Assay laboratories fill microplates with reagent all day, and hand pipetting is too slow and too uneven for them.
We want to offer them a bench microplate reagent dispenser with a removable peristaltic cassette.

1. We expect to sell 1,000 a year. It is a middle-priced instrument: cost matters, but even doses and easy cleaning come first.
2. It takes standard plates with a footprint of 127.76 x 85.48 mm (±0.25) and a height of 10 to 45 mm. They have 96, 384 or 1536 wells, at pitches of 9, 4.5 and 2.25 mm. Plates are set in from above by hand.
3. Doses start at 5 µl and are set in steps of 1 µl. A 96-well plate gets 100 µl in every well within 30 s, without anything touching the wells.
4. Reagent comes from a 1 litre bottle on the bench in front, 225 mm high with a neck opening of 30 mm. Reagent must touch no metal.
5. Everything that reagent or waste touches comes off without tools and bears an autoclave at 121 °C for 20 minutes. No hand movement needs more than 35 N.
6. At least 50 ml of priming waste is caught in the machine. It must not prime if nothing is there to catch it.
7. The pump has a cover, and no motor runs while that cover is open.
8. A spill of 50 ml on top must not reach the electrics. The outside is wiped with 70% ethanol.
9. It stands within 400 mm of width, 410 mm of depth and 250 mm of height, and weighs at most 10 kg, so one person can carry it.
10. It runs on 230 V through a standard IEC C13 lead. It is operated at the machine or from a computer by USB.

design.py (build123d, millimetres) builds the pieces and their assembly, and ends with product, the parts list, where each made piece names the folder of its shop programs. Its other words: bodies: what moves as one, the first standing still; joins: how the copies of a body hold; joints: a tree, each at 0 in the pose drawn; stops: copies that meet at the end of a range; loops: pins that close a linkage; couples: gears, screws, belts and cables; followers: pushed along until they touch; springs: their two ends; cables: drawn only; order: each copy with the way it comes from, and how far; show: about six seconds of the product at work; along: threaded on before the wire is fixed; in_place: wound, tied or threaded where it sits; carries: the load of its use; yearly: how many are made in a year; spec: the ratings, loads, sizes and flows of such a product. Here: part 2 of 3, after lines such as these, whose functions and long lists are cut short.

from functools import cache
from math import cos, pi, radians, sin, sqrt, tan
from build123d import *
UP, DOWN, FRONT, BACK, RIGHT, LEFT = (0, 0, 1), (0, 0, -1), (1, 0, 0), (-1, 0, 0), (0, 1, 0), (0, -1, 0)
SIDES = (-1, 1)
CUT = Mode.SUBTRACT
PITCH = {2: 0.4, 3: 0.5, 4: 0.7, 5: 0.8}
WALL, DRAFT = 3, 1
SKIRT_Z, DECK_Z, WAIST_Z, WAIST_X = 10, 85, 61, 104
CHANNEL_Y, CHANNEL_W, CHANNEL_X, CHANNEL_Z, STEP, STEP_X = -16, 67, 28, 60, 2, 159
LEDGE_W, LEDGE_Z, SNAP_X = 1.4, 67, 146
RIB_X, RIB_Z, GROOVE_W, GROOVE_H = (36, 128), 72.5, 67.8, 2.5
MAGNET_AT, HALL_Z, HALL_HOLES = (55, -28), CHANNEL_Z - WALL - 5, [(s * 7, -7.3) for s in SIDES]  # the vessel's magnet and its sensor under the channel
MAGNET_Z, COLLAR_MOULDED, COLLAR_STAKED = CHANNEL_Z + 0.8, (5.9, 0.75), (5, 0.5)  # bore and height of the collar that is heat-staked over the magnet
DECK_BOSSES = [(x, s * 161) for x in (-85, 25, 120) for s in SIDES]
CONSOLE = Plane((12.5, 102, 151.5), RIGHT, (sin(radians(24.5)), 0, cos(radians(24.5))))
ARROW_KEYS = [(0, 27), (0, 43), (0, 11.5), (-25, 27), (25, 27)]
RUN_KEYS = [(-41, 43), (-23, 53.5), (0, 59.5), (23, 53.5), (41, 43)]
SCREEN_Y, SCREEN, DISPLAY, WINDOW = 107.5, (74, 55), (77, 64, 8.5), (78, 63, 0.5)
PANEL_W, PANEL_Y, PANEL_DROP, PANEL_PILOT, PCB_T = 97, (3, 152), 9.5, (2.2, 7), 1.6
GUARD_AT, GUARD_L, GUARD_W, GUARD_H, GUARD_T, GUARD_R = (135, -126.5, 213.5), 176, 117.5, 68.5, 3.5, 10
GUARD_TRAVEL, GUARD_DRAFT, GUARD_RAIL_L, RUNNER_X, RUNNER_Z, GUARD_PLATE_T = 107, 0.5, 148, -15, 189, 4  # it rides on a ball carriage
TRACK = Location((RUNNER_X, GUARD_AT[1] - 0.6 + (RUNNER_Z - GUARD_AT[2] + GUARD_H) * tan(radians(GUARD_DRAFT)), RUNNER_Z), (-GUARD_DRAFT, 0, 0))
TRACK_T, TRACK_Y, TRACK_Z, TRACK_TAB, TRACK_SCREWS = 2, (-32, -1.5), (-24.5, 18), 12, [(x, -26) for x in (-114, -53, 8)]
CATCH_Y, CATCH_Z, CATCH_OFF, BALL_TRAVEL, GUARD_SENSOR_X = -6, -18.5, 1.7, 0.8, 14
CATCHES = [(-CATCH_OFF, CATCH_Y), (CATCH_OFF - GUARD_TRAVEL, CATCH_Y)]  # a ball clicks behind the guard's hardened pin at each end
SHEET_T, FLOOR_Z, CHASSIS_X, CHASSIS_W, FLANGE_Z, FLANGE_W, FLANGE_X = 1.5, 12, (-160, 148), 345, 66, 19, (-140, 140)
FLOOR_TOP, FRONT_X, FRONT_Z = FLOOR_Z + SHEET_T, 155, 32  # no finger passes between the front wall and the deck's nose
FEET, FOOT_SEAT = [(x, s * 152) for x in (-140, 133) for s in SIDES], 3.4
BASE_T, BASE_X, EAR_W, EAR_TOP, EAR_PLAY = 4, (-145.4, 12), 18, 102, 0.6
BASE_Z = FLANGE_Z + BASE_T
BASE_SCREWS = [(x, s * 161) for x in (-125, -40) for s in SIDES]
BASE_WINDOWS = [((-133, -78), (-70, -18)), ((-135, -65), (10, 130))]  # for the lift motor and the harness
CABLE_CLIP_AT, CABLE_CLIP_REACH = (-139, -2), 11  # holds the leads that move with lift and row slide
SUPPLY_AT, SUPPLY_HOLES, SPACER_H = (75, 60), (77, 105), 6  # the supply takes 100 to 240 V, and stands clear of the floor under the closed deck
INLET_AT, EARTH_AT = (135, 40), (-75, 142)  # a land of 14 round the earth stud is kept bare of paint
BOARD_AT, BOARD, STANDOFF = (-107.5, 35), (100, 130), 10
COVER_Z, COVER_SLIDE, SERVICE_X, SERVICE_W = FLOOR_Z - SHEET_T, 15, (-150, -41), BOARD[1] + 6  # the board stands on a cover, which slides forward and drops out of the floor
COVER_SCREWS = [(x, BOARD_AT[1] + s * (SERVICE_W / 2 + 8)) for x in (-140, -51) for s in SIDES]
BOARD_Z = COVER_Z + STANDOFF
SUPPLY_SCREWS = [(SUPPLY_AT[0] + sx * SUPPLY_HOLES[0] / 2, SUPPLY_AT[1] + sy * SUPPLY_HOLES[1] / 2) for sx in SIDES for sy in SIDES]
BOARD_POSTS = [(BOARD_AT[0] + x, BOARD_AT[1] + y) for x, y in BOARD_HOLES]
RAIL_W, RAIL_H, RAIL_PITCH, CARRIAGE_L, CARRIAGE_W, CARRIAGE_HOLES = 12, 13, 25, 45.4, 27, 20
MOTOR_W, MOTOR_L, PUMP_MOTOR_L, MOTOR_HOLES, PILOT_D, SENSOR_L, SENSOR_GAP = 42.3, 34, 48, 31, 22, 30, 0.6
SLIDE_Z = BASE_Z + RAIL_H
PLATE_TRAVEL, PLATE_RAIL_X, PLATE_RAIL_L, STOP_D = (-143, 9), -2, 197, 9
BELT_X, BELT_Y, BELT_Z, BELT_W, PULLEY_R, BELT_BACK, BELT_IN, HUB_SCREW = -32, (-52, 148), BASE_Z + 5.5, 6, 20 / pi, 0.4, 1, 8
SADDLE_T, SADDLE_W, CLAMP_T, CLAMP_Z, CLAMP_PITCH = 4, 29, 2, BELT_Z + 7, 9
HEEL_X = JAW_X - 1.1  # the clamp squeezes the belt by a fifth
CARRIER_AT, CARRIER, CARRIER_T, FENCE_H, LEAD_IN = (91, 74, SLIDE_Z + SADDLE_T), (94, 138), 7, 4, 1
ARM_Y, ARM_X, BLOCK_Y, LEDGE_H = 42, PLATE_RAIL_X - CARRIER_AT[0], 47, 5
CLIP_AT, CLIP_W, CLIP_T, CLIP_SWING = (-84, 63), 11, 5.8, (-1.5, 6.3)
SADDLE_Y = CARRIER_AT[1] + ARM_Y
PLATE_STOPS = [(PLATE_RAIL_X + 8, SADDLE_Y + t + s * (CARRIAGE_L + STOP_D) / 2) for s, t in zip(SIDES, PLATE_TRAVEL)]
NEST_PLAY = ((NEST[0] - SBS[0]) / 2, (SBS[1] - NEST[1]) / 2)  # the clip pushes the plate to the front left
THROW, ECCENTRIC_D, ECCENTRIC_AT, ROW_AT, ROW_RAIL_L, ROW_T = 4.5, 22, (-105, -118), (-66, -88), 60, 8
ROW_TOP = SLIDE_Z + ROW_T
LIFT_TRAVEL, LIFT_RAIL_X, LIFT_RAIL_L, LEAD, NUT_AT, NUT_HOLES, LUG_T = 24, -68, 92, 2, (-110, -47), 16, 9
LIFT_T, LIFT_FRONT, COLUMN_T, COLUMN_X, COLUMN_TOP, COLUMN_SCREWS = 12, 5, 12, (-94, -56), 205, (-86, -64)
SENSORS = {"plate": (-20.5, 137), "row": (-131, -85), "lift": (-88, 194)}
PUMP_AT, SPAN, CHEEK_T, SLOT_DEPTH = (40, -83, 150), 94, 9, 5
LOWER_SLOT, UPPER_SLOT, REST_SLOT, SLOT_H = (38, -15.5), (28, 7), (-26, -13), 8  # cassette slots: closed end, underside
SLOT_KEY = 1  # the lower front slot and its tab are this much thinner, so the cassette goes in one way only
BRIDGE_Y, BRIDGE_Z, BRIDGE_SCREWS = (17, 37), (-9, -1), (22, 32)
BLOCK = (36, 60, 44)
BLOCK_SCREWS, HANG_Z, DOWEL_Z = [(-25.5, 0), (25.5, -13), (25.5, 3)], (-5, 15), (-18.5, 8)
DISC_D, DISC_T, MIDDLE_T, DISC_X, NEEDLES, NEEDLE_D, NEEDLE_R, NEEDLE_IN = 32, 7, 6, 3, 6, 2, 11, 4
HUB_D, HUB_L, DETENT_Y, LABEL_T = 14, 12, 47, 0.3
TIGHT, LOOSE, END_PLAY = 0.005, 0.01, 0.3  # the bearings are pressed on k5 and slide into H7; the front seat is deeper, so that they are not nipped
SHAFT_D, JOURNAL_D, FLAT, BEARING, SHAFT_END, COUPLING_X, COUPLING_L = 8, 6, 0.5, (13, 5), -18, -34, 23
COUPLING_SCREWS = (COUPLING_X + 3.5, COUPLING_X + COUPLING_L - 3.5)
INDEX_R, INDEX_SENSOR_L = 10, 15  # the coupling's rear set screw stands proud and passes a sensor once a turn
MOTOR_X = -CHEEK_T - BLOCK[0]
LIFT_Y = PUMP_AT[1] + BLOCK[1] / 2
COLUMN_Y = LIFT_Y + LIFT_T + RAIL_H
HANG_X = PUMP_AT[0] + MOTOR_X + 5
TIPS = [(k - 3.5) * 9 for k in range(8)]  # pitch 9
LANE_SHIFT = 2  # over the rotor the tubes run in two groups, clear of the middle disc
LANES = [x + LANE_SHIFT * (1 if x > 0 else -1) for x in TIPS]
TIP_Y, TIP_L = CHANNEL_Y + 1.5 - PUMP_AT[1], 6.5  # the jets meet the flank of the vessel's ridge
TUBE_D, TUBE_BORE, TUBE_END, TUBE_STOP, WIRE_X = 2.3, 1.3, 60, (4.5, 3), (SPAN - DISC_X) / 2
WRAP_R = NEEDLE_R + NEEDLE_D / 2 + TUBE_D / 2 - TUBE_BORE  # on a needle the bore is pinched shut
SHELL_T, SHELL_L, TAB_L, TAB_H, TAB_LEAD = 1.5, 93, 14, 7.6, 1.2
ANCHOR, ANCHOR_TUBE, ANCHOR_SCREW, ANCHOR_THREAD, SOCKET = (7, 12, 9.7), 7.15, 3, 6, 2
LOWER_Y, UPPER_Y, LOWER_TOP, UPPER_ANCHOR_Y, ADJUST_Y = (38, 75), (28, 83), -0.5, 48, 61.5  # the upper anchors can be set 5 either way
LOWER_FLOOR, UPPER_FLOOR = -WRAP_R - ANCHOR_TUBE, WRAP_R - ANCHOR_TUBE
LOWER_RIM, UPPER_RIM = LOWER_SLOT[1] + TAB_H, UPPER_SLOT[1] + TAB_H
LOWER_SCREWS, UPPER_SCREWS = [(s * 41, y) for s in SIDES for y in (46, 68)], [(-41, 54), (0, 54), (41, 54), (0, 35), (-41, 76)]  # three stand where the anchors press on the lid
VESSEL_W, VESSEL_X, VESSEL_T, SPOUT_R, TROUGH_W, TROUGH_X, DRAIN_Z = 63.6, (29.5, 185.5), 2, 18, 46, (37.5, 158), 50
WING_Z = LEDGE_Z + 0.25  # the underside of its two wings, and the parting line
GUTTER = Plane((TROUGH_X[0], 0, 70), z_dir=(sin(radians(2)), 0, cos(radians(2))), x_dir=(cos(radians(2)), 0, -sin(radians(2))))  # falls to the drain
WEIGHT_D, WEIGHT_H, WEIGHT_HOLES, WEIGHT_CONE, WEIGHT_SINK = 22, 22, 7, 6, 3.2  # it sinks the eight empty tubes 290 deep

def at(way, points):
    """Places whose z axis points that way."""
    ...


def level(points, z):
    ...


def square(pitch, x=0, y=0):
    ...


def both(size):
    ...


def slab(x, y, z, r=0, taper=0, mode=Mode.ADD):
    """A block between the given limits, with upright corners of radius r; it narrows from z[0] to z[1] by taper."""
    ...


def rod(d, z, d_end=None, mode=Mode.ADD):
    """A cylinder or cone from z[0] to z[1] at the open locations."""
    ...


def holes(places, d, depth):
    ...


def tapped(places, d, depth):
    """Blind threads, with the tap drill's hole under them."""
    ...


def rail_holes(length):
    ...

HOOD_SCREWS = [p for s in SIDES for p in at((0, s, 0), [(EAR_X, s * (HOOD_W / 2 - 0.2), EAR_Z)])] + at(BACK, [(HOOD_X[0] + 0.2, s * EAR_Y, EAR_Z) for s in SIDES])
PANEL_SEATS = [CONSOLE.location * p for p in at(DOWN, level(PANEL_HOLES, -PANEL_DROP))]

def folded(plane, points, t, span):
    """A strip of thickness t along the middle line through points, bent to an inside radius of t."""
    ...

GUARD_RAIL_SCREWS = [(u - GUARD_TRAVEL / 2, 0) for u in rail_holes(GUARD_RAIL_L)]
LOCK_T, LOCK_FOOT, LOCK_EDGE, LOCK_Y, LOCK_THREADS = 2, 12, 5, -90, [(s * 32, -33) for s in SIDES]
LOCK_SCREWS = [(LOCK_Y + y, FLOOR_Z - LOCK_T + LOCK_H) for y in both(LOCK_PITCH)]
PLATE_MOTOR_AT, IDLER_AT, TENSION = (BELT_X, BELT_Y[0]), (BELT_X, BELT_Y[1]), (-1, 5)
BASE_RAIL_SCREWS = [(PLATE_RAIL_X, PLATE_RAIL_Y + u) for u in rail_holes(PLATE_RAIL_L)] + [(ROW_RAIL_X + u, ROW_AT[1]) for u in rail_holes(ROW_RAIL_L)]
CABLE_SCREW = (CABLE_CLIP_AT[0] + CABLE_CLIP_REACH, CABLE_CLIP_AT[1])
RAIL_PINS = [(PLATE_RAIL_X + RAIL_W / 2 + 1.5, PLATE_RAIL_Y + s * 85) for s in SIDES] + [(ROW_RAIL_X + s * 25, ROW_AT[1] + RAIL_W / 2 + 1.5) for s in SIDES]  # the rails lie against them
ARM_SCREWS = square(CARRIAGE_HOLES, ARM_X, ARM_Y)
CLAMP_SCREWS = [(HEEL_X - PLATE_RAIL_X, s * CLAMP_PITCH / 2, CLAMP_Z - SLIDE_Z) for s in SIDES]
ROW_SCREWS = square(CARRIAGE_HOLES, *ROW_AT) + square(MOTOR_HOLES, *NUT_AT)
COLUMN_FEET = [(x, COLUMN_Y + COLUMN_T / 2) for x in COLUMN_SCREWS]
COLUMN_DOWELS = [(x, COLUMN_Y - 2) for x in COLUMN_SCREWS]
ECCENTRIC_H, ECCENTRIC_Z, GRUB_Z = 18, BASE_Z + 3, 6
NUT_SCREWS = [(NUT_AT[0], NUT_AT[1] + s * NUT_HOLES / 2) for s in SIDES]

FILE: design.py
def make_bridge():
    with BuildPart() as bridge:
        slab((0, SPAN), BRIDGE_Y, BRIDGE_Z)
        for way, x in ((BACK, 0), (FRONT, SPAN)):
            tapped(at(way, [(x, y, sum(BRIDGE_Z) / 2) for y in BRIDGE_SCREWS]), 4, 8.5)
    return bridge.part


def make_label():
    """The warning plate, which also covers the bridge's screws."""
    with BuildPart() as label:
        slab((-13.5, 15.5), (-41, 12), (0, LABEL_T), 3)
    return label.part


DISC_MIDDLES = (DISC_X + DISC_T / 2, SPAN / 2, SPAN - DISC_X - DISC_T / 2)
SHAFT_FLATS = [(x, SHAFT_D) for x in DISC_MIDDLES] + [(COUPLING_SCREWS[1], JOURNAL_D)]
FLAT_W, SEAT_D = 5, JOURNAL_D + TIGHT


def make_rotor_shaft():
    with BuildPart() as shaft:
        rod(SEAT_D, (SHAFT_END, SPAN + BEARING[1]))
        chamfer(shaft.edges().filter_by(GeomType.CIRCLE), 0.4)
        rod(SHAFT_D, (0, SPAN))
        for z, d in SHAFT_FLATS:  # for the set screws
            slab((d / 2 - FLAT, d), (-d, d), (z - FLAT_W / 2, z + FLAT_W / 2), mode=CUT)
    return shaft.part


NEEDLE_SPOTS = [(NEEDLE_R * sin(2 * pi * k / NEEDLES), NEEDLE_R * cos(2 * pi * k / NEEDLES)) for k in range(NEEDLES)]
NEEDLE_L = SPAN - 2 * (DISC_X + DISC_T - NEEDLE_IN) - 0.5


@cache
def make_disc(t, hub, depth):
    """The needles spin in its holes; a set screw holds it on the shaft."""
    with BuildPart() as disc:
        rod(DISC_D, both(t))
        chamfer(disc.edges().filter_by(GeomType.CIRCLE), 0.5)
        rod(HUB_D, hub)
        rod(SHAFT_D + 0.03, hub, mode=CUT)
        holes(level(NEEDLE_SPOTS, t / 2), NEEDLE_D + 0.1, depth)
        holes(at(FRONT, [(DISC_D / 2, 0, 0)]), 3, DISC_D / 2)
    return disc.part


def make_end_disc():
    return make_disc(DISC_T, (-DISC_T / 2, DISC_T / 2 + HUB_L), NEEDLE_IN)


def make_middle_disc():
    return make_disc(MIDDLE_T, both(MIDDLE_T + 2 * HUB_L), MIDDLE_T)


@cache
def make_needle():
    with BuildPart() as needle:
        rod(NEEDLE_D, both(NEEDLE_L))
    return needle.part


# Cassette

def shell(y, rim, end, wall=0):
    """The outside of a tray or cap from its rim to its closed end; with a wall, its inside."""
    slab(both(SHELL_L - 2 * wall), (y[0] + wall, y[1] - wall), (rim, end + wall * (1 if end < rim else -1)), 2.5 - wall, DRAFT, CUT if wall else Mode.ADD)


def notches(plane, spots, width, rim, depth):
    """Slots in a wall, open to the rim and round about each spot."""
    with BuildSketch(plane) as slots:
        for u, z in spots:
            Polygon((u - width / 2, z), (u + width / 2, z), (u + width / 2 + 0.1, rim), (u - width / 2 - 0.1, rim), align=None)
            with Locations((u, z)):
                Circle(width / 2)
    extrude(slots.sketch, depth, both=True, mode=CUT)


def tray_body(y, floor, rim, key=0, leads=4):
    """A cassette half's outside, with the tabs that hook into the pump's slots; so many edges of their noses, from below, are chamfered."""
    with BuildPart() as body:
        shell(y, rim, floor - SHELL_T)
        for s in SIDES:
            with BuildPart() as ear:
                slab(sorted((s * (SHELL_L / 2 - 5), s * (SPAN / 2 + SLOT_DEPTH - 0.2))), (y[0], y[0] + TAB_L), (rim, rim - TAB_H + key * (s > 0)), taper=DRAFT)
                chamfer(ear.faces().sort_by(Axis.Y)[0].edges().sort_by(Axis.Z)[:leads], TAB_LEAD)
    return body.part


def tray(y, floor, rim, screws, boss_top, key=0):
    add(tray_body(y, floor, rim, key))
    shell(y, rim, floor - SHELL_T, SHELL_T)
    for s in SIDES:
        slab(sorted((s * (SHELL_L / 2 - 4), s * (SHELL_L / 2 + 3))), (y[0] + SHELL_T, y[0] + TAB_L - SHELL_T), (rim, rim - TAB_H + key + SHELL_T), 0.5, DRAFT, CUT)
    notches(Plane.XZ.offset(-y[0]), [(x, floor + ANCHOR_TUBE) for x in LANES], TUBE_D + 0.1, rim, 2)
    notches(Plane.XZ.offset(-y[0]), [(s * WIRE_X, floor + ANCHOR_TUBE) for s in SIDES], 1, rim, 2)  # in line with the gaps outside the end discs; the limiting wires' sleeves lie behind them
    with Locations(screws):
        rod(5, (floor, boss_top), 4.5)
        rod(1.8, (boss_top, max(floor, boss_top - 10)), 1.6, CUT)


def make_lower_housing():
    with BuildPart() as housing:
        tray(LOWER_Y, LOWER_FLOOR, LOWER_RIM, LOWER_SCREWS, LOWER_TOP - SHELL_T, SLOT_KEY)
        holes([(x, TIP_Y, LOWER_FLOOR) for x in TIPS], 2.6, SHELL_T)
        with Locations((-SPAN / 2 - SLOT_DEPTH - 0.3, DETENT_Y)):  # groove for the ball plunger
            rod(2.8, (LOWER_RIM, LOWER_RIM - TAB_H), 2.6, CUT)
    return housing.part


def make_lower_lid():
    with BuildPart() as lid:
        shell(LOWER_Y, LOWER_RIM, LOWER_TOP)
        shell(LOWER_Y, LOWER_RIM, LOWER_TOP, SHELL_T)
        holes(level(LOWER_SCREWS, LOWER_TOP), 2.4, SHELL_T)
        with Locations([(x, TIP_Y) for x in (-27, 0, 27)]):  # posts that keep the tip comb down
            rod(2.6, (LOWER_TOP - SHELL_T, LOWER_FLOOR + 1.7), 2.1)
    return lid.part


def make_upper_housing():
    screw_z, under_tube = UPPER_FLOOR + ANCHOR_SCREW, WRAP_R - 1.4
    with BuildPart() as housing:
        tray(UPPER_Y, UPPER_FLOOR, UPPER_RIM, UPPER_SCREWS, UPPER_RIM)
        slab((LANES[0] - 6, LANES[-1] + 6), (ADJUST_Y - SHELL_T, ADJUST_Y), (UPPER_FLOOR, under_tube), taper=0.5)  # the calibration screws bear on this rib
        for x in (LANES[0] - 9, LANES[4] - 9, *LANES):  # guides of the anchors
            slab((x + 3.8, x + 5.2), (UPPER_Y[0] + 4, ADJUST_Y - 1), (UPPER_FLOOR, UPPER_FLOOR + 3), taper=DRAFT)
        for y in (ADJUST_Y - 1, UPPER_Y[1]):
            notches(Plane.XZ.offset(-y), [(x, screw_z) for x in LANES], 2.2, UPPER_RIM, 2)
        slab((SHELL_L / 2 - 3, SHELL_L), (TUBE_END + 1, UPPER_Y[1] - 3), (UPPER_RIM, under_tube), taper=DRAFT, mode=CUT)  # the inlet leads leave here
    return housing.part


def make_upper_lid():
    with BuildPart() as lid:
        slab(both(SHELL_L), UPPER_Y, (0, SHELL_T), 2.5, DRAFT)
        with BuildSketch():
            with Locations([(x, UPPER_ANCHOR_Y - ANCHOR[1] / 2) for x in LANES]):  # sight strips over the anchors' ends
                SlotOverall(12, 2, rotation=90)
        extrude(amount=SHELL_T, mode=CUT)
        holes(level(UPPER_SCREWS, SHELL_T), 2.4, SHELL_T)
    return lid.part


def anchor_blank():
    with BuildPart() as blank:
        slab((0, ANCHOR[2]), both(ANCHOR[0]), (0, ANCHOR[1]), 0.8, 0.6)
        holes([(ANCHOR_TUBE, 0, ANCHOR[1])], TUBE_D + 0.05, ANCHOR[1])
        slab((ANCHOR_TUBE, ANCHOR[2] + 1), both(1.5), (0, ANCHOR[1]), taper=-0.6, mode=CUT)  # the tube snaps in here
        holes([(ANCHOR_TUBE, 0, ANCHOR[1])], TUBE_STOP[0] - 0.3, SOCKET)  # and pulls its stop into this socket
        holes(at(DOWN, [(ANCHOR_SCREW, 0, 0)]), 2.3, ANCHOR[1] - ANCHOR_THREAD)
    return blank.part


@cache
def make_anchor():
    with BuildPart() as anchor:
        add(anchor_blank())
        holes([(ANCHOR_SCREW, 0, ANCHOR[1])], 2, ANCHOR[1])
    return anchor.part


def make_tip_comb():
    """Eight tips at pitch 9, each under a spigot that grips its tube with 2 N; the pressure pushes with 0.2."""
    with BuildPart() as comb:
        slab((TIPS[0] - 3, TIPS[-1] + 3), (-2.5, 2.5), (0, 1.5), 1, DRAFT)
        with Locations([(x, 0) for x in TIPS]):
            rod(1.7, (1.5, 6), 1.6)
            rod(2.4, (0, -SHELL_T))
            rod(2.4, (-SHELL_T, -TIP_L), 1.3)
            rod(1.1, (6, -5), 0.9, CUT)
            rod(0.9, (-5, -TIP_L), 0.5, CUT)
    return comb.part


@cache
def make_tube(s):
    """From its tip over to its lane, under the rotor and round it. Hooking stretches the 95 between its stops to 139, and that tension of 2.9 N
    shuts it on the needles; parked, it is still stretched to 100, and the eight hold the upper half in the rest slots with 3.3 N."""
    start = (-s * LANE_SHIFT, TIP_Y, LOWER_FLOOR + 1.5)
    with BuildPart() as tube:
        with BuildLine():
            FilletPolyline(start, (start[0], TIP_Y, -2), (0, 56, -WRAP_R), (0, 0, -WRAP_R), radius=5)
            ThreePointArc((0, 0, -WRAP_R), (0, -WRAP_R, 0), (0, 0, WRAP_R))
            Line((0, 0, WRAP_R), (0, TUBE_END, WRAP_R))
        with BuildSketch(Plane(start)):
            Circle(TUBE_D / 2)
            Circle(TUBE_BORE / 2, mode=CUT)
        sweep()
    return tube.part


WEIGHT_SPOTS = [(WEIGHT_HOLES * cos(k * pi / 4), WEIGHT_HOLES * sin(k * pi / 4)) for k in range(8)]


def make_inlet_weight():
    with BuildPart() as weight:
        rod(WEIGHT_D, (0, WEIGHT_H))
        chamfer(weight.edges().sort_by(Axis.Z)[-1], 0.5)
        chamfer(weight.edges().sort_by(Axis.Z)[0], WEIGHT_CONE)  # keeps the inlets open on a bottle's floor
        with Locations(level(WEIGHT_SPOTS, WEIGHT_H)):
            CounterSinkHole(TUBE_D / 2 - 0.1, WEIGHT_SINK / 2, WEIGHT_H, 90)
    return weight.part


# Priming vessel

@cache
def vessel_body(wall=0):
    """The vessel's outside; with a wall, the room under it."""
    half, spout, neck = TROUGH_W / 2 + wall, VESSEL_X[1], 11.5 + wall
    with BuildPart() as body:
        for z in [(CHANNEL_Z, DECK_Z - wall)] if wall else [(WING_Z, DECK_Z), (WING_Z, CHANNEL_Z)]:
            slab((VESSEL_X[0] + wall, spout - wall), both(VESSEL_W - 2 * wall), z, 4 - wall, DRAFT)
            with Locations((spout, 0)):
                rod(2 * (SPOUT_R - wall), z, 2 * (SPOUT_R - wall - abs(z[1] - z[0]) * tan(radians(DRAFT))))
        if not wall:
            fillet(body.edges().group_by(Axis.Z)[-1], 1.5)
        with BuildPart(mode=CUT) as trough:
            with BuildSketch(Plane.XY.offset(DECK_Z)) as plan:
                side = [(TROUGH_X[0] - wall, half), (TROUGH_X[1] + wall / 3, half), (TROUGH_X[1] + 16 + wall / 3, neck), (spout, neck)]
                Polygon(*[(x, -y) for x, y in side], *side[::-1], align=None)
                fillet([v for v in plan.vertices() if v.X < TROUGH_X[1] + 5], 7 + wall)
                fillet([v for v in plan.vertices() if TROUGH_X[1] + 15 < v.X < spout - 1], 9 - wall)
                with Locations((spout, 0)):
                    Circle(neck)
            extrude(amount=-24, taper=5)
            split(bisect_by=GUTTER.offset(-wall))
            fillet(trough.faces().sort_by(Axis.Z)[0].edges(), 4 + wall)
    return body.part


@cache
def vessel_outside():
    with BuildPart() as outside:
        add(vessel_body())
        with BuildSketch(Plane(GUTTER.location * Rot(0, 90, 0))):  # ridge against splashes
            Polygon((0.5, -2.2), (0.5, 2.2), (-7, 0.5), (-7, -0.5), align=None)
        extrude(amount=112)
        for s in SIDES:
            slab((RIB_X[0] + 2, RIB_X[1]), sorted((s * (VESSEL_W / 2 - 2), s * (GROOVE_W / 2 - 0.3))), (WING_Z, WING_Z + VESSEL_T), 1.5, DRAFT)  # wing
            with Locations((SNAP_X, s * (VESSEL_W / 2 - 0.65))):  # snap bead
                rod(3, (WING_Z, CHANNEL_Z), 2.8)
            with Locations((VESSEL_X[1] - 9.5, s * (VESSEL_W / 2 - 0.6))), GridLocations(3.5, 1, 3, 1):  # grip
                rod(2.4, (WING_Z, DECK_Z - 3), 2)
    return outside.part


def make_priming_vessel(collar=COLLAR_STAKED):
    with BuildPart() as vessel:
        add(vessel_outside())
        add(vessel_body(VESSEL_T), mode=CUT)
        with Locations((VESSEL_X[1], 0)):  # drain, barbed for its cap or a hose of 8 bore
            rod(8, (DRAIN_Z, DRAIN_Z + 4), 9.6)
            rod(9.2, (DRAIN_Z + 4, CHANNEL_Z + 4), 9.4)
            rod(5.4, (DRAIN_Z, CHANNEL_Z + 8), 5, CUT)
        with Locations((MAGNET_AT[0], MAGNET_AT[1] - CHANNEL_Y, MAGNET_Z)):  # the magnet's seat
            rod(9.4, (0, 8), 9.7)
            rod(5.9, (0, 3), mode=CUT)
            rod(5, (3, 6.5), 4.8, CUT)
            rod(7.4, (0, -collar[1]))
            rod(collar[0], (0, -collar[1]), mode=CUT)
    return vessel.part


# Bought parts

@cache
def make_screw(name):
    kind, size = name.split()
    d, length = map(float, size.strip("M").split("x"))
    head, high, edge = {"ISO4762": ({2: 3.8}.get(d, 1.5 * d + 1), d, 0.1 * d), "ISO7380": (1.9 * d, 0.55 * d, 0.5 * d), "TAPPING": (1.9 * d, 0.83 * d, 0.35 * d)}.get(kind, (0, 0, 0))
    with BuildPart() as screw:
        rod(d, (0, -length))
        if head:
            rod(head, (0, high))
            fillet(screw.edges().group_by(Axis.Z)[-1], edge)
        if kind == "ISO10642":
            rod(2.24 * d, (0, -0.62 * d), d)
        with BuildSketch(Plane.XY.offset(high)):
            RegularPolygon((0.43 if kind == "ISO4762" else 0.3) * d, 6)
        extrude(amount=-0.45 * d, mode=CUT)
    return screw.part


@cache
def make_round(bore, *steps):
    """A ring, washer, pin or sensor from its bore and steps of (diameter, from z, to z)."""
    with BuildPart() as piece:
        for d, *z in steps:
            rod(d, z)
        if bore:
            Cylinder(bore / 2, 200, mode=CUT)
    return piece.part


@cache
def make_nut(d, flats, high):
    with BuildPart() as nut:
        with BuildSketch():
            RegularPolygon(flats / 2, 6, major_radius=False)
            Circle(d / 2, mode=CUT)
        extrude(amount=high)
    return nut.part


@cache
def make_shoulder_screw(d, length):
    with BuildPart() as screw:
        add(make_round(0, (d - 1, -d - 3, 0), (d, 0, length), (2 * d - 1, length, length + d - 1)))
        with BuildSketch(Plane.XY.offset(length + (d - 1) / 2)):
            RegularPolygon(d / 4, 6, major_radius=False)
        extrude(amount=d, mode=CUT)
    return screw.part


@cache
def make_foot():
    with BuildPart() as foot:
        rod(20, (0, -FLOOR_Z), 17)
        rod(9, (-FOOT_SEAT, -FLOOR_Z), mode=CUT)
        rod(4.3, (0, -FOOT_SEAT), mode=CUT)
    return foot.part


@cache
def make_motor(length, shaft_d=5):
    with BuildPart() as motor:
        slab(both(MOTOR_W), both(MOTOR_W), (-length, 0))
        chamfer(motor.edges().filter_by(Axis.Z), 4.5)
        rod(PILOT_D, (0, 2))
        holes(level(square(MOTOR_HOLES), 0), 3, 4.5)
        rod(shaft_d + 0.1, (2, -20), mode=CUT)
    return motor.part


@cache
def make_motor_shaft(length=24):
    with BuildPart() as shaft:
        rod(5, (-20, length))
        slab((2, 3), (-3, 3), (9, length), mode=CUT)
    return shaft.part


def make_lead_nut():
    with BuildPart() as nut:
        add(make_round(8, (22, -3.5, 0), (10.2, 0, 11.5)))
        holes([(0, s * NUT_HOLES / 2, 0) for s in SIDES], 3, 3.5)
    return nut.part


def make_rail(length):
    with BuildPart() as rail:
        slab(both(length), both(RAIL_W), (0, 8))
        for s in SIDES:
            slab(both(length), sorted((s * 5, s * 7)), (4.5, 6.5), mode=CUT)
        holes(at(DOWN, [(x, 0, 0) for x in rail_holes(length)]), 4, 8)
    return rail.part


@cache
def make_carriage():
    with BuildPart() as carriage:
        slab(both(CARRIAGE_L), both(CARRIAGE_W), (3, RAIL_H))
        slab(both(CARRIAGE_L), both(12.1), (3, 8.05), mode=CUT)
        for s in SIDES:
            slab(both(CARRIAGE_L), sorted((s * 5.05, s * 7)), (4.55, 6.45))
        holes(level(square(CARRIAGE_HOLES), RAIL_H), 3, 3.5)
    return carriage.part


def make_idler():
    return make_round(5.03, (16, -4.4, -3.5), (2 * (PULLEY_R - BELT_IN), -3.5, 3.5), (16, 3.5, 4.4))


def make_pulley():
    with BuildPart() as pulley:
        add(make_idler())
        add(make_round(5.03, (16, 4.4, 11.5)))
        holes(at(FRONT, [(8, 0, HUB_SCREW)]), 3, 8)
    return pulley.part


def make_belt():
    with BuildPart() as belt:
        with BuildSketch():
            SlotCenterToCenter(BELT_Y[1] - BELT_Y[0], 2 * (PULLEY_R + BELT_BACK), rotation=90)
            SlotCenterToCenter(BELT_Y[1] - BELT_Y[0], 2 * (PULLEY_R - BELT_IN), rotation=90, mode=CUT)
        extrude(amount=BELT_W / 2, both=True)
    return belt.part


def make_coupling():
    with BuildPart() as coupling:
        add(make_round(5.03, (16, COUPLING_X, COUPLING_X + COUPLING_L)))
        rod(JOURNAL_D + 0.04, (COUPLING_X + 7, 0), mode=CUT)
        holes(at(FRONT, [(8, 0, z) for z in COUPLING_SCREWS]), 3, 8)
    return coupling.part


def make_clinch_nut():
    return make_round(4, (5.4, -0.9, 0), (7.9, 0, 2))


@cache
def make_plunger():
    with BuildPart() as plunger:
        rod(4, (-9, 0))
        rod(2.6, (-5, 0), mode=CUT)
        slab((-3, 3), both(0.6), (-9, -8.3), mode=CUT)
    return plunger.part


def make_plunger_ball():
    with BuildPart() as ball:
        with Locations((0, 0, BALL_TRAVEL - 1.25)):
            Sphere(1.25)
    return ball.part


TERMINALS = [(k * 9.5 - 41, 56, 17) for k in range(7)]  # live, neutral, earth, twice minus, twice plus


def make_supply():
    with BuildPart() as supply:
        slab(both(97), (-64.5, 47.5), (0, 30))
        slab(both(97), both(129), (0, 4))
        slab((-46, 21), (47.5, 64.5), (0, 15))
        with Locations(level([t[:2] for t in TERMINALS], 0)):
            rod(6.5, (15, 17))
        holes(at(DOWN, [(x - SUPPLY_AT[0], y - SUPPLY_AT[1], 0) for x, y in SUPPLY_SCREWS]), 3, 3)
    return supply.part


def make_terminal_cover():
    with BuildPart() as cover:
        slab((-46, 21), (47.5, 64.5), (15, 22))
        slab((-44.8, 19.8), (47.5, 64.5), (15, 20.8), mode=CUT)
    return cover.part


# Mains switch, from the rocker's pivot: in each pole a sprung plunger slides along a see-saw blade and tips it over
ROCKER_Y, PIVOT_Z, PIVOT_D, ROCKER_TILT, ROCKER_UNDER, WELL = 14, 2, 1.2, 9, 3, (19.2, 13)
POLES, CHAMBER_W, CHAMBER_DROP, CRADLE_DROP, CRADLE_R = both(7), 5, 20, 16, 0.4
BLADE_X, BLADE_W, BLADE_T, BLADE_TILT, TAIL_H, CONTACT_X, CONTACT = (-9.2, 3.8), 4.4, 0.6, 12, 4.4, -7, (4, 1)
STEM_D, STEM_L, STEM_SEAT, TOGGLE_D, TOGGLE_TRAVEL, COIL_D, COIL_WIRE, COIL_L, COIL_FREE = 4.2, 13.5, 2, 2.6, 1, 2.4, 0.3, 8, 10.5
TOGGLE_REACH = (CRADLE_DROP * cos(radians(BLADE_TILT)) - CRADLE_R - BLADE_T - TOGGLE_D / 2) / cos(radians(ROCKER_TILT + BLADE_TILT))
INLET_TABS = [(-7, -15.5), (7, -15.5), (0, -11.5)] + [(x, ROCKER_Y + y) for x in (4, -4) for y in POLES]  # live, neutral, earth; the switch's way in and way out


def switch_room():
    """The rocker's well, whose sloping floor stops it both ways, and a chamber for each pole."""
    ridge = -ROCKER_UNDER / cos(radians(ROCKER_TILT))
    end, eaves = WELL[0] / 2, ridge - WELL[0] / 2 * tan(radians(ROCKER_TILT))
    with BuildPart() as room:
        with BuildSketch(Plane.XZ):
            Polygon((-end, eaves), (0, ridge), (end, eaves), (end, 2), (-end, 2), align=None)
        extrude(amount=WELL[1] / 2, both=True)
        Cylinder((PIVOT_D + 0.1) / 2, WELL[1] + 3, rotation=(90, 0, 0))
        for y in POLES:
            slab(both(WELL[0]), (y - CHAMBER_W / 2, y + CHAMBER_W / 2), (-CHAMBER_DROP, 0))
            with BuildSketch(Plane.XZ.offset(-y)):  # the way in ends in a cradle, whose round edge carries the blade
                SlotCenterPoint((0, -CHAMBER_DROP), (0, -CRADLE_DROP), 2 * CRADLE_R)
            extrude(amount=CHAMBER_W / 2, both=True, mode=CUT)
            with Locations((0, y, -CRADLE_DROP)):
                with GridLocations(1, CHAMBER_W, 1, 2):  # its horns stand in the blade's notches
                    Box(2 * CRADLE_R, 2, 3, mode=CUT)
                with Locations(Rot(0, -BLADE_TILT, 0) * Pos(CONTACT_X, 0, CRADLE_R - CONTACT[1])):  # the way out begins at the fixed contact
                    rod(CONTACT[0], (0, -5), mode=CUT)
                with Locations(Rot(0, BLADE_TILT, 0) * Pos(BLADE_X[1], 0, CRADLE_R)):  # the open blade's rest
                    rod(4, (0, -5), mode=CUT)
    return room.part


def make_inlet():
    with BuildPart() as inlet:
        slab(both(31), both(51.5), (0, 3), 2)
        slab(both(27.1), both(47.1), (-24, 0), 2.3)
        with BuildSketch(Plane.XY.offset(3)):
            Polygon((-12.3, -21.8), (12.3, -21.8), (12.3, -10.2), (7.3, -5.2), (-7.3, -5.2), (-12.3, -10.2), align=None)
        extrude(amount=-16.5, mode=CUT)
        with Locations(level(INLET_TABS[:3], -6)):
            Box(2, 4, 15)
        with Locations(level(INLET_TABS, -28)):
            Box(0.8, 4.8, 8)
        add(Pos(0, ROCKER_Y, PIVOT_Z) * switch_room(), mode=CUT)
        slab(both(24), (-3.7, 4.3), (3, 3.5), 1)  # fuse drawer
        with BuildSketch(Plane.XZ):  # snaps
            Polygon((-14.5, -1.6), (14.5, -1.6), (13.2, -8.5), (-13.2, -8.5), align=None)
        extrude(amount=4, both=True)
    return inlet.part


def make_inlet_boot():
    """Its mouth is stretched over the inlet's body."""
    with BuildPart() as boot:
        slab(both(31), both(51), (-9, -47), 4.2)
        slab(both(25.6), both(45.6), (-9, -20), 2, mode=CUT)
        slab(both(27.2), both(47.2), (-20, -45), 2.3, mode=CUT)
        rod(14, (-45, -54))
        rod(10, (-45, -54), mode=CUT)
    return boot.part


def make_vessel_sensor():
    with BuildPart() as sensor:
        slab(both(23), (-10.5, 3.5), (-3, 0))
        slab(both(23), both(7), (0, 3))
        holes(level(HALL_HOLES, 0), 3.2, 3)
    return sensor.part


def make_drain_cap():
    with BuildPart() as cap:
        rod(12, (-1.5, 8))
        rod(9, (0, 8), mode=CUT)
    return cap.part


def make_rocker():
    with BuildPart() as rocker:
        with BuildSketch(Plane.XZ):
            Polygon((-8.8, 3.2), (0, 1.8), (8.8, 3.2), (8.2, -ROCKER_UNDER), (-8.2, -ROCKER_UNDER), align=None)
        extrude(amount=6.3, both=True)
        Cylinder(PIVOT_D / 2, WELL[1] + 2.6, rotation=(90, 0, 0))  # pivots
        with Locations([(0, y) for y in POLES]):  # a stem for each spring and plunger
            rod(STEM_D, (-ROCKER_UNDER, -STEM_L))
            rod(TOGGLE_D + 0.1, (-STEM_SEAT, -STEM_L), mode=CUT)
    return rocker.part


def make_rocker_plunger():
    with BuildPart() as plunger:
        Sphere(TOGGLE_D / 2)
        rod(TOGGLE_D, (0, TOGGLE_REACH - STEM_SEAT - COIL_L))
    return plunger.part


def make_rocker_spring():
    return make_round(COIL_D - 2 * COIL_WIRE, (COIL_D, 0, COIL_L))


def make_contact_blade():
    """If its contact sticks, the rocker's stem meets the upturned tail and forces it open."""
    middle = CRADLE_R + BLADE_T / 2
    with BuildPart() as blade:
        folded(Plane.XZ, [(BLADE_X[0], middle), (BLADE_X[1], middle), (BLADE_X[1], TAIL_H)], BLADE_T, both(BLADE_W))
        with GridLocations(1, BLADE_W, 1, 2):
            Box(1.4, 1.6, 3, mode=CUT)
        with Locations((CONTACT_X, 0, CRADLE_R)):
            rod(CONTACT[0], (0, -CONTACT[1]))
    return blade.part


def make_cable_clip():
    with BuildPart() as clip:
        slab((0, 16), both(10), (0, 2.4))
        holes([(CABLE_CLIP_REACH, 0, 2.4)], 4.4, 2.4)
        with Locations(at(RIGHT, [(0, 0, 4.2)])):
            rod(8.4, both(10))
            rod(6, both(10), mode=CUT)
    return clip.part


def make_edge_strip():
    """It lines the harness window."""
    (x0, x1), (y0, y1) = BASE_WINDOWS[1]
    with BuildPart() as strip:
        for lip, z in ((3, (-1, 0)), (0, (0, BASE_T)), (3, (BASE_T, BASE_T + 1))):
            slab((x0 - lip, x1 + lip), (y0 - lip, y1 + lip), z, 3 + lip)
        slab((x0 + 1, x1 - 1), (y0 + 1, y1 - 1), (-1, BASE_T + 1), 2, mode=CUT)
    return strip.part


def make_ring_terminal():
    with BuildPart() as terminal:
        add(make_round(4.3, (8, 0, 0.75)))
        slab((3, 8), both(3.3), (0, 0.75))
        with Locations(at(FRONT, [(7, 0, 2.15)])):
            rod(4.3, (0, 10))
    return terminal.part


@cache
def make_key_switch():
    with BuildPart() as switch:
        slab(both(6), both(6), (0, 3.1))
        slab(both(5.7), both(5.7), (3.1, 3.5))
        rod(3.7, (2.2, 3.5), mode=CUT)
        with Locations(square(4.56)):
            rod(0.84, (3.5, 3.7))
        with BuildSketch(*[Plane.XZ.offset(s * 2.25) for s in SIDES]):  # terminals
            Polygon((2.7, 1), (3.4, 1), (3.4, 0), (4.5, 0), (4.5, 0.3), (3.7, 0.3), (3.7, 1.3), (2.7, 1.3), align=None)
            mirror(about=Plane.YZ)
        extrude(amount=0.35, both=True)
    return switch.part


def make_display():
    with BuildPart() as display:
        slab(both(DISPLAY[0]), both(DISPLAY[1]), (0, DISPLAY[2]), 1)
    return display.part


# Where the pieces sit

def on(frame, places):
    return [frame * p for p in places]


def top(points, z):
    return at(UP, level(points, z))


def under(points, z):
    return at(DOWN, level(points, z))


PUMP, CASSETTE, CARRIER_PLACE = Pos(PUMP_AT), Pos(PUMP_AT) * Pos(SPAN / 2, 0), Pos(CARRIER_AT)
AXLE = PUMP * at(FRONT, [(0, 0, 0)])[0]
PLATE_MOTOR, ROW_MOTOR, LIFT_MOTOR = Pos(*PLATE_MOTOR_AT, FLANGE_Z), Pos(*ECCENTRIC_AT, FLANGE_Z) * Rot(0, 0, 180), Pos(*NUT_AT, SLIDE_Z)
LIFT_RAIL, INLET = at(LEFT, [(LIFT_RAIL_X, COLUMN_Y, PUMP_AT[2])])[0], at(BACK, [(CHASSIS_X[0], *INLET_AT)])[0]

SUPPLY, CONTROLLER, PANEL = Pos(*SUPPLY_AT, FLOOR_TOP + SPACER_H), Pos(*BOARD_AT, BOARD_Z), CONSOLE.location * Pos(0, 0, -PANEL_DROP - PCB_T)
CLIP, ADAPTER_PLACE = CARRIER_PLACE * Pos(*CLIP_AT, LEDGE_H), CARRIER_PLACE * Pos(*NEST_PLAY, CARRIER_T)
CLAMP = at(BACK, [(HEEL_X, SADDLE_Y, CLAMP_Z)])[0]
LUG_Z, HALL = PUMP_AT[2] - BLOCK[2] / 2, Pos(*MAGNET_AT, HALL_Z)
GUARD_RAIL = TRACK * Location((0, -RAIL_H, 0), (-90, 0, 0))
GUARD_PLATE, INWARD, UPWARD = GUARD_RAIL * Pos(0, 0, RAIL_H + GUARD_T), Plane(TRACK).y_dir, Plane(TRACK).z_dir
EARTH = Pos(*EARTH_AT, FLOOR_TOP + 4) * Rot(0, 0, -90)  # the terminal lies on a nut of its own, over a serrated washer
PIVOT = INLET * Pos(0, ROCKER_Y, PIVOT_Z)
ROCKER = PIVOT * Rot(0, -ROCKER_TILT, 0)
ANCHOR_Y = UPPER_ANCHOR_Y - ANCHOR[1] / 2
KEYS, BEARINGS = on(PANEL, top(ARROW_KEYS + RUN_KEYS, PCB_T)), on(AXLE, [Pos(0, 0, -BEARING[1]), Pos(0, 0, SPAN)])
PLUNGERS = on(PUMP, at(FRONT, [(0.15 - SLOT_DEPTH, DETENT_Y, LOWER_SLOT[1] + SLOT_H / 2)])) + on(TRACK, top(CATCHES, CATCH_Z - 2.3))

# Machine screws and set screws go in with thread lock, but those of hood and guard dry and to 0.4 N m, so that the PC-ABS does not crack
SCREWS = {
    "Foot screw": ("ISO7380 M4x8", under(FEET, FLOOR_Z - FOOT_SEAT)),
    "Base screw": ("ISO7380 M4x8", top(BASE_SCREWS, BASE_Z)),
    "Supply screw": ("ISO7380 M3x10", under(SUPPLY_SCREWS, FLOOR_Z - 0.5)),  # on washers: they may enter the supply by 2 at most
    "Board screw": ("ISO7380 M3x6", top(BOARD_POSTS, BOARD_Z + PCB_T)),
    "Cover screw": ("ISO7380 M4x8", under(COVER_SCREWS, COVER_Z)),
    "Lock screw": ("ISO4762 M3x8", at(BACK, [(CHASSIS_X[0] - LOCK_T, y, z) for y, z in LOCK_SCREWS])),
    "Motor screw": ("ISO7380 M3x8", top(square(MOTOR_HOLES, *PLATE_MOTOR_AT) + square(MOTOR_HOLES, *ECCENTRIC_AT), BASE_Z)),
    "Rail screw": ("ISO4762 M4x10", under(BASE_RAIL_SCREWS, FLANGE_Z)),
    "Cable screw": ("ISO7380 M4x8", top([CABLE_SCREW], BASE_Z + 2.4)),
    "Pulley set screw": ("ISO4026 M3x5", at(FRONT, [(BELT_X + 7, BELT_Y[0], BELT_Z + HUB_SCREW)])),
    "Clamp screw": ("ISO7380 M3x8", on(CLAMP, top([(0, y) for _, y, _ in CLAMP_SCREWS], CLAMP_T))),
    "Arm screw": ("ISO4762 M3x14", on(CARRIER_PLACE, top(ARM_SCREWS, CARRIER_T))),
    "Eccentric set screw": ("ISO4026 M3x12", at(BACK, [(ECCENTRIC_AT[0] - 14, ECCENTRIC_AT[1], ECCENTRIC_Z + GRUB_Z)])),
    "Row screw": ("ISO4762 M3x8", top(ROW_SCREWS[:4], ROW_TOP - 3)),
    "Lift motor screw": ("ISO4762 M3x8", top(ROW_SCREWS[4:], ROW_TOP - 3)),
    "Column screw": ("ISO4762 M4x16", under(COLUMN_FEET, SLIDE_Z)),
    "Lift rail screw": ("ISO4762 M4x8", on(LIFT_RAIL, under([(u, 0) for u in rail_holes(LIFT_RAIL_L)], -3))),
    "Lift screw": ("ISO4762 M3x8", on(LIFT_RAIL, top(square(CARRIAGE_HOLES), RAIL_H + 5))),
    "Nut screw": ("ISO4762 M3x12", top(NUT_SCREWS, LUG_Z + LUG_T)),
    "Pump screw": ("ISO4762 M4x16", at(RIGHT, [(HANG_X, LIFT_Y + LIFT_T - 2, PUMP_AT[2] + z) for z in HANG_Z])),
    "Pump motor screw": ("ISO4762 M3x8", on(AXLE, top(square(MOTOR_HOLES), MOTOR_X + 5))),
    "Block screw": ("ISO4762 M3x40", on(PUMP, at(BACK, [(MOTOR_X + 1, y, z) for y, z in BLOCK_SCREWS]))),
    "Rear bridge screw": ("ISO10642 M4x16", on(PUMP, at(BACK, [(-CHEEK_T, y, sum(BRIDGE_Z) / 2) for y in BRIDGE_SCREWS]))),
    "Front bridge screw": ("ISO10642 M4x16", on(PUMP, at(FRONT, [(SPAN + CHEEK_T, y, sum(BRIDGE_Z) / 2) for y in BRIDGE_SCREWS]))),
    "Coupling set screw": ("ISO4026 M3x5", on(PUMP, top([(COUPLING_SCREWS[1], 0)], JOURNAL_D / 2 - FLAT + 5))),
    "Index screw": ("ISO4026 M3x8", on(PUMP, top([(COUPLING_SCREWS[0], 0)], INDEX_R))),
    "Disc set screw": ("ISO4026 M3x12", on(PUMP, top([(x, 0) for x in DISC_MIDDLES], SHAFT_D / 2 - FLAT + 12))),
    "Deck screw": ("TAPPING 3.5x9.5", under(DECK_BOSSES, FLANGE_Z - SHEET_T)),
    "Vessel sensor screw": ("TAPPING 2.9x8", on(HALL, under(HALL_HOLES, -3))),
    "Track screw": ("TAPPING 3.5x9.5", at(DOWN, [(TRACK * Pos(x, y, TRACK_Z[1])).position - (0, 0, TRACK_T) for x, y in TRACK_SCREWS])),
    "Guard rail screw": ("ISO4762 M4x8", on(GUARD_RAIL, under(GUARD_RAIL_SCREWS, -TRACK_T))),
    "Guard screw": ("ISO7380 M3x10", on(GUARD_PLATE, top(square(CARRIAGE_HOLES), GUARD_PLATE_T))),
    "Panel screw": ("TAPPING 2.9x8", [p * Pos(0, 0, PCB_T) for p in PANEL_SEATS]),
    "Hood screw": ("ISO4762 M4x8", HOOD_SCREWS),
    "Lower lid screw": ("TAPPING 2.2x9.5", on(CASSETTE, top(LOWER_SCREWS, LOWER_TOP))),
    "Upper lid screw": ("TAPPING 2.2x9.5", on(CASSETTE, top(UPPER_SCREWS, UPPER_RIM + SHELL_T))),
    "Calibration screw": ("ISO4762 M2x20", on(CASSETTE, at(RIGHT, [(x, ADJUST_Y, UPPER_FLOOR + ANCHOR_SCREW) for x in LANES]))),
}
PLACES = {name: places for name, (_, places) in SCREWS.items()} | {
    "Stop screw": top(PLATE_STOPS, BASE_Z),
    "Supply washer": under(SUPPLY_SCREWS, FLOOR_Z),
    "Rocker plunger": [ROCKER * Pos(0, y, -TOGGLE_REACH) for y in POLES],
    "Rocker spring": [ROCKER * Pos(0, y, -STEM_SEAT - COIL_L) for y in POLES],
    "Contact blade": [PIVOT * Pos(0, y, -CRADLE_DROP) * Rot(0, BLADE_TILT, 0) for y in POLES],
    "Key switch": KEYS,
    "Key plunger": KEYS,
    "Foot": top(FEET, FLOOR_Z),
    "Foot nut": top(FEET, FLOOR_TOP),
    "Base nut": under(BASE_SCREWS, FLANGE_Z - SHEET_T),
    "Cover nut": top(COVER_SCREWS, FLOOR_TOP),
    "Stowage nut": at(FRONT, [(CHASSIS_X[0] + SHEET_T, y, z) for y, z in LOCK_SCREWS]),
    "Standoff": top(BOARD_POSTS, COVER_Z),
    "Supply spacer": top(SUPPLY_SCREWS, FLOOR_TOP),
    "Rail pin": top(RAIL_PINS, FLANGE_Z),
    "Column dowel": top(COLUMN_DOWELS, ROW_TOP - 5),
    "Pump dowel": at(RIGHT, [(HANG_X, LIFT_Y - 5, PUMP_AT[2] + z) for z in DOWEL_Z]),
    "Home sensor": top([SENSORS["plate"]], BELT_Z - BELT_W / 2 - 0.5 - SENSOR_GAP) + top([SENSORS["row"]], SLIDE_Z - SENSOR_GAP)
    + at(LEFT, [(SENSORS["lift"][0], LIFT_Y + LIFT_T + SENSOR_GAP, SENSORS["lift"][1])]),
    "Sensor nut": under([SENSORS["plate"], SENSORS["row"]], FLANGE_Z) + at(RIGHT, [(SENSORS["lift"][0], COLUMN_Y + COLUMN_T, SENSORS["lift"][1])])
    + on(TRACK, under([(GUARD_SENSOR_X, CATCH_Y)], TRACK_Z[0])) + on(PUMP, under([(COUPLING_SCREWS[0], 0)], -BLOCK[2] / 2)),
    "Catch nut": on(TRACK, under(CATCHES, TRACK_Z[0])),
    "Ball plunger": PLUNGERS,
    "Plunger ball": PLUNGERS,
    "Bearing outer ring": BEARINGS,
    "Bearing inner ring": BEARINGS,
    "End disc": on(PUMP, at(FRONT, [(DISC_MIDDLES[0], 0, 0)]) + at(BACK, [(DISC_MIDDLES[2], 0, 0)])),
    "Needle": on(AXLE, top(NEEDLE_SPOTS, SPAN / 2)),
    "Lower anchor": on(CASSETTE, at(RIGHT, [(x, LOWER_Y[0] + SHELL_T + 0.2, LOWER_FLOOR) for x in LANES])),
    "Upper anchor": on(CASSETTE, at(RIGHT, [(x, ANCHOR_Y, UPPER_FLOOR) for x in LANES])),
    "Rear tube": on(CASSETTE, [Pos(x, 0) for x in LANES[:4]]),
    "Front tube": on(CASSETTE, [Pos(x, 0) for x in LANES[4:]]),
    "Wire sleeve": on(CASSETTE, at(RIGHT, [(s * WIRE_X, y[0] + SHELL_T + 0.1, z) for y, z in ((LOWER_Y, -WRAP_R), (UPPER_Y, WRAP_R)) for s in SIDES])),
}
PLACES |= {f"{half} stop": [p * Pos(ANCHOR_TUBE, 0, ANCHOR[1] - SOCKET) for p in PLACES[f"{half} anchor"]] for half in ("Lower", "Upper")}
GUARD_SENSOR = TRACK * Pos(GUARD_SENSOR_X, CATCH_Y, -CARRIAGE_W / 2 - SENSOR_GAP)
INDEX_SENSOR = PUMP * Pos(COUPLING_SCREWS[0], 0, -INDEX_R - SENSOR_GAP)


def screws(name):
    return [place * make_screw(SCREWS[name][0]) for place in PLACES[name]]


def every(*names):
    """The copies by these names; a piece's name means all of its copies."""
    return [name if name[0] == "@" or name[-1].isdigit() else f"{name}-{k + 1}" for name in names for k in range(len(PLACES.get(name, [0])))]


def point(place, *xyz):
    return [round(v, 2) for v in (place * Pos(*xyz)).position]


def made(folder, material, finish, **more):
    return {"folder": folder, "material": material, "finish": finish, **more}


def unit(name, material, finish, grams, *threads, **more):
    return {"bought": name, "material": material, "finish": finish, "grams": grams, "threads": [t for row in threads for t in row], **more}


def thread(d, points, start, end, male=False, pitch=None):
    return [{"male": male, "d": d, "pitch": pitch or PITCH[d], "from": [x, y, start], "to": [x, y, end]} for x, y in points]


def put(names, way=UP, travel=30):
    return {"put": every(*names.split(", ")), "from": list(way), "travel": travel}


def group(name, *steps):
    return {"group": name, "steps": list(steps)}


def joint(name, kind, base, place, axis, span=None, **more):
    return {"name": name, "type": kind, "on": base, "moves": name, "at": point(place), "axis": list(axis), **({"range": list(span)} if span else {}), **more}


def cable(d, finish, *through):
    return {"d": d, "finish": finish, "through": [[body, list(spot), list(way)] for body, spot, way in through]}


def act(name, moved, start, end, grip, spot, by, curve):
    return {"act": name, "joint": moved, "from": start, "to": end, "grip": grip, "at": spot, "hold": "Chassis-1", "by": by, "curve": curve, "source": "worked"}


def plug(spot):
    """A cable's end on the controller board."""
    return "frame", point(CONTROLLER, *spot, PCB_T + 7), DOWN


def clipped(x, z=0):
    """A lead's way through the cable clip and down the harness window."""
    return ("frame", (CABLE_CLIP_AT[0] + x, CABLE_CLIP_AT[1], BASE_Z + 4.2 + z), RIGHT), ("frame", (-115 - 2 * z, 45 - 3 * x, BASE_Z), (0.5, 0.2, -0.8))


def tab(k, way=FRONT):
    return "frame", point(INLET, *INLET_TABS[k], -32), way


def booted(x, y):
    """A mains lead's way through the neck of the inlet's boot."""
    return [("frame", point(INLET, x, y, z), FRONT) for z in (-44, -55)]


def terminal(k, way=LEFT):
    return "frame", point(SUPPLY, *TERMINALS[k]), way


ORIGIN, SMALL_MOTOR, PUMP_MOTOR = [(0, 0)], "NEMA 17 stepper motor 42 x 34, D shaft 5, 24 V 1.3 A, 0.26 N m", "NEMA 17 stepper motor 42 x 48, D shaft 5 x 18, 24 V 0.85 A, 0.44 N m"
SCREW_MOTOR, MAINS = "NEMA 17 lead screw stepper motor 42 x 34, Tr8 x 2, 100 long, tapped nut, 24 V 1.3 A", f"IEC C14 appliance inlet with two-pole switch and fuse T 2 A, 250 V 10 A, snap-in, rocker 3 N, toggle springs 0.6 N/mm, free length {COIL_FREE}"
MOTOR_THREADS, ALU, ANODISED = thread(3, square(MOTOR_HOLES), 0, -4.5), "aluminium 6061-T6", "#b4b4b6 anodised aluminium"
PLUNGER, RAILS = "ball plunger M4 x 9, stainless, with thread lock, 4 to 9 N", {"Plate": PLATE_RAIL_L, "Row": ROW_RAIL_L, "Lift": LIFT_RAIL_L, "Guard": GUARD_RAIL_L}
TUBING, TUBES = "two-stop silicone pump tubing 1.3 x 2.3, 630 long, stops 95 apart", every("Rear tube", "Front tube")  # 400 hang free: enough for the floor of a 1 l bottle
POWER = "enclosed power supply 230 V to 24 V 108 W, 129 x 97 x 30, with terminal cover"
DEGREES_A_MM = 360 / (2 * pi * PULLEY_R)
ROW_96 = 88  # the eccentric's angle that brings the tips over the rows of a 96-well plate
UNHOOK, VESSEL_OUT, KEY_TRAVEL, START_KEY = 18, 140, 0.25, KEYS[-1]
LIP, SPOUT = point(Pos(GUARD_AT), -GUARD_T / 2, 90, -6), [VESSEL_X[1], CHANNEL_Y + SPOUT_R - 0.3, 75]
GUARD_DRAG = [["Plunger ball-2", "Catch pin-1"], ["Plunger ball-3", "Catch pin-1"], "the bought plungers' springs", "the bought carriage's seals"]
TOGGLES = [[f"Rocker plunger-{k}", f"Contact blade-{k}"] for k in (1, 2)]
HOME = PLATE_TRAVEL[1] * DEGREES_A_MM  # plates are loaded here, with the clip open

product = {
    "name": "Microplate reagent dispenser with peristaltic cassette",
    "yearly": 1000,
    "pieces": {
        "Chassis": made("chassis", "steel DC01", "#4f86b0 paint"),
        "Deck": made("deck", "PC-ABS V0", "#ececee plastic"),
        "Hood": made("hood", "PC-ABS V0", "#ececee plastic"),
        "Guard": made("guard", "PC-ABS V0", "#1c63d0 plastic"),
        "Guard track": made("guard_track", "steel DC01", "zinc steel"),
        "Keypad foil": made("keypad_foil", "PC", "#dfe3ea plastic", flexible=True),
        "Display window": made("display_window", "PC", "clear"),
        "Panel board": made("panel_board", "FR4", "green plastic"),
        "Controller board": made("controller_board", "FR4", "green plastic"),
        "Base plate": made("base_plate", "mild steel S235", "zinc steel"),
        "Saddle": made("saddle", ALU, "aluminium"),
        "Belt clamp": made("belt_clamp", "mild steel S235", "zinc steel"),
        "Plate carrier": made("plate_carrier", ALU, "#8f8a82 anodised aluminium"),
        "Plate clip": made("plate_clip", "acetal (POM)", "white plastic"),
        "Clip spring": made("clip_spring", "stainless steel 304", "stainless steel"),
        "Plate adapter": made("plate_adapter", ALU, "#b9b2a6 anodised aluminium"),
        "Row slide": made("row_slide", ALU, "black anodised aluminium"),
        "Eccentric": made("eccentric", "brass C360", "brass"),
        "Column": made("column", ALU, "black anodised aluminium"),
        "Lift slide": made("lift_slide", ALU, ANODISED),
        "Motor block": made("motor_block", ALU, ANODISED),
        "Rear plate": made("rear_plate", ALU, ANODISED),
        "End plate": made("end_plate", ALU, ANODISED),
        "Bridge": made("bridge", ALU, ANODISED),
        "Label": made("label", "PET", "white plastic"),
        "Rotor shaft": made("rotor_shaft", "stainless steel 303", "stainless steel"),
        "End disc": made("end_disc", "acetal (POM)", "black plastic"),
        "Middle disc": made("middle_disc", "acetal (POM)", "black plastic"),
        "Needle": made("needle", "stainless steel 316", "stainless steel"),
        "Lower housing": made("lower_housing", "PP-GF30", "#2a2c30 plastic"),
        "Lower lid": made("lower_lid", "PP-GF30", "#2a2c30 plastic"),
        "Upper housing": made("upper_housing", "PP-GF30", "#2a2c30 plastic"),
        "Upper lid": made("upper_lid", "PP-GF30", "#2a2c30 plastic"),
        "Lower anchor": made("anchor", "PP-GF30", "white plastic"),
        "Upper anchor": made("anchor", "PP-GF30", "white plastic"),
        "Tip comb": made("tip_comb", "PP medical", "#e8e8e0 plastic"),
        "Inlet weight": made("inlet_weight", "PEEK", "#b9a88c plastic"),
        "Priming vessel": made("priming_vessel", "PP", "#4a86d0 plastic", set=True),
        "Guard plate": made("guard_plate", "mild steel S235", "zinc steel"),
        "Service cover": made("service_cover", "steel DC01", "zinc steel"),
        "Transport lock": made("transport_lock", "steel DC01", "#c0281e paint"),
        **{name: unit(TUBING, "silicone", "#e9e9e4 rubber", 2, tube=TUBE_D) for name in ("Rear tube", "Front tube")},
        **{name: unit(TUBING, "silicone", "#e9e9e4 rubber", 0.04) for name in ("Lower stop", "Upper stop")},
        "Wire sleeve": unit("crimp stop sleeve 2.2 x 3 for wire rope 0.8, stainless", "stainless steel 304", "stainless steel", 0.08),
        "Drain cap": unit("silicone end cap, bore 9 x 8", "silicone", "#e9e9e4 rubber", 0.6),
        "Vessel magnet": unit("disc magnet 6 x 3, samarium cobalt, to 250 C", "samarium cobalt", "nickel", 0.7),
        "Foot": unit("rubber foot 20 x 12, screw hole M4, 9 kg", "rubber", "black rubber", 4),
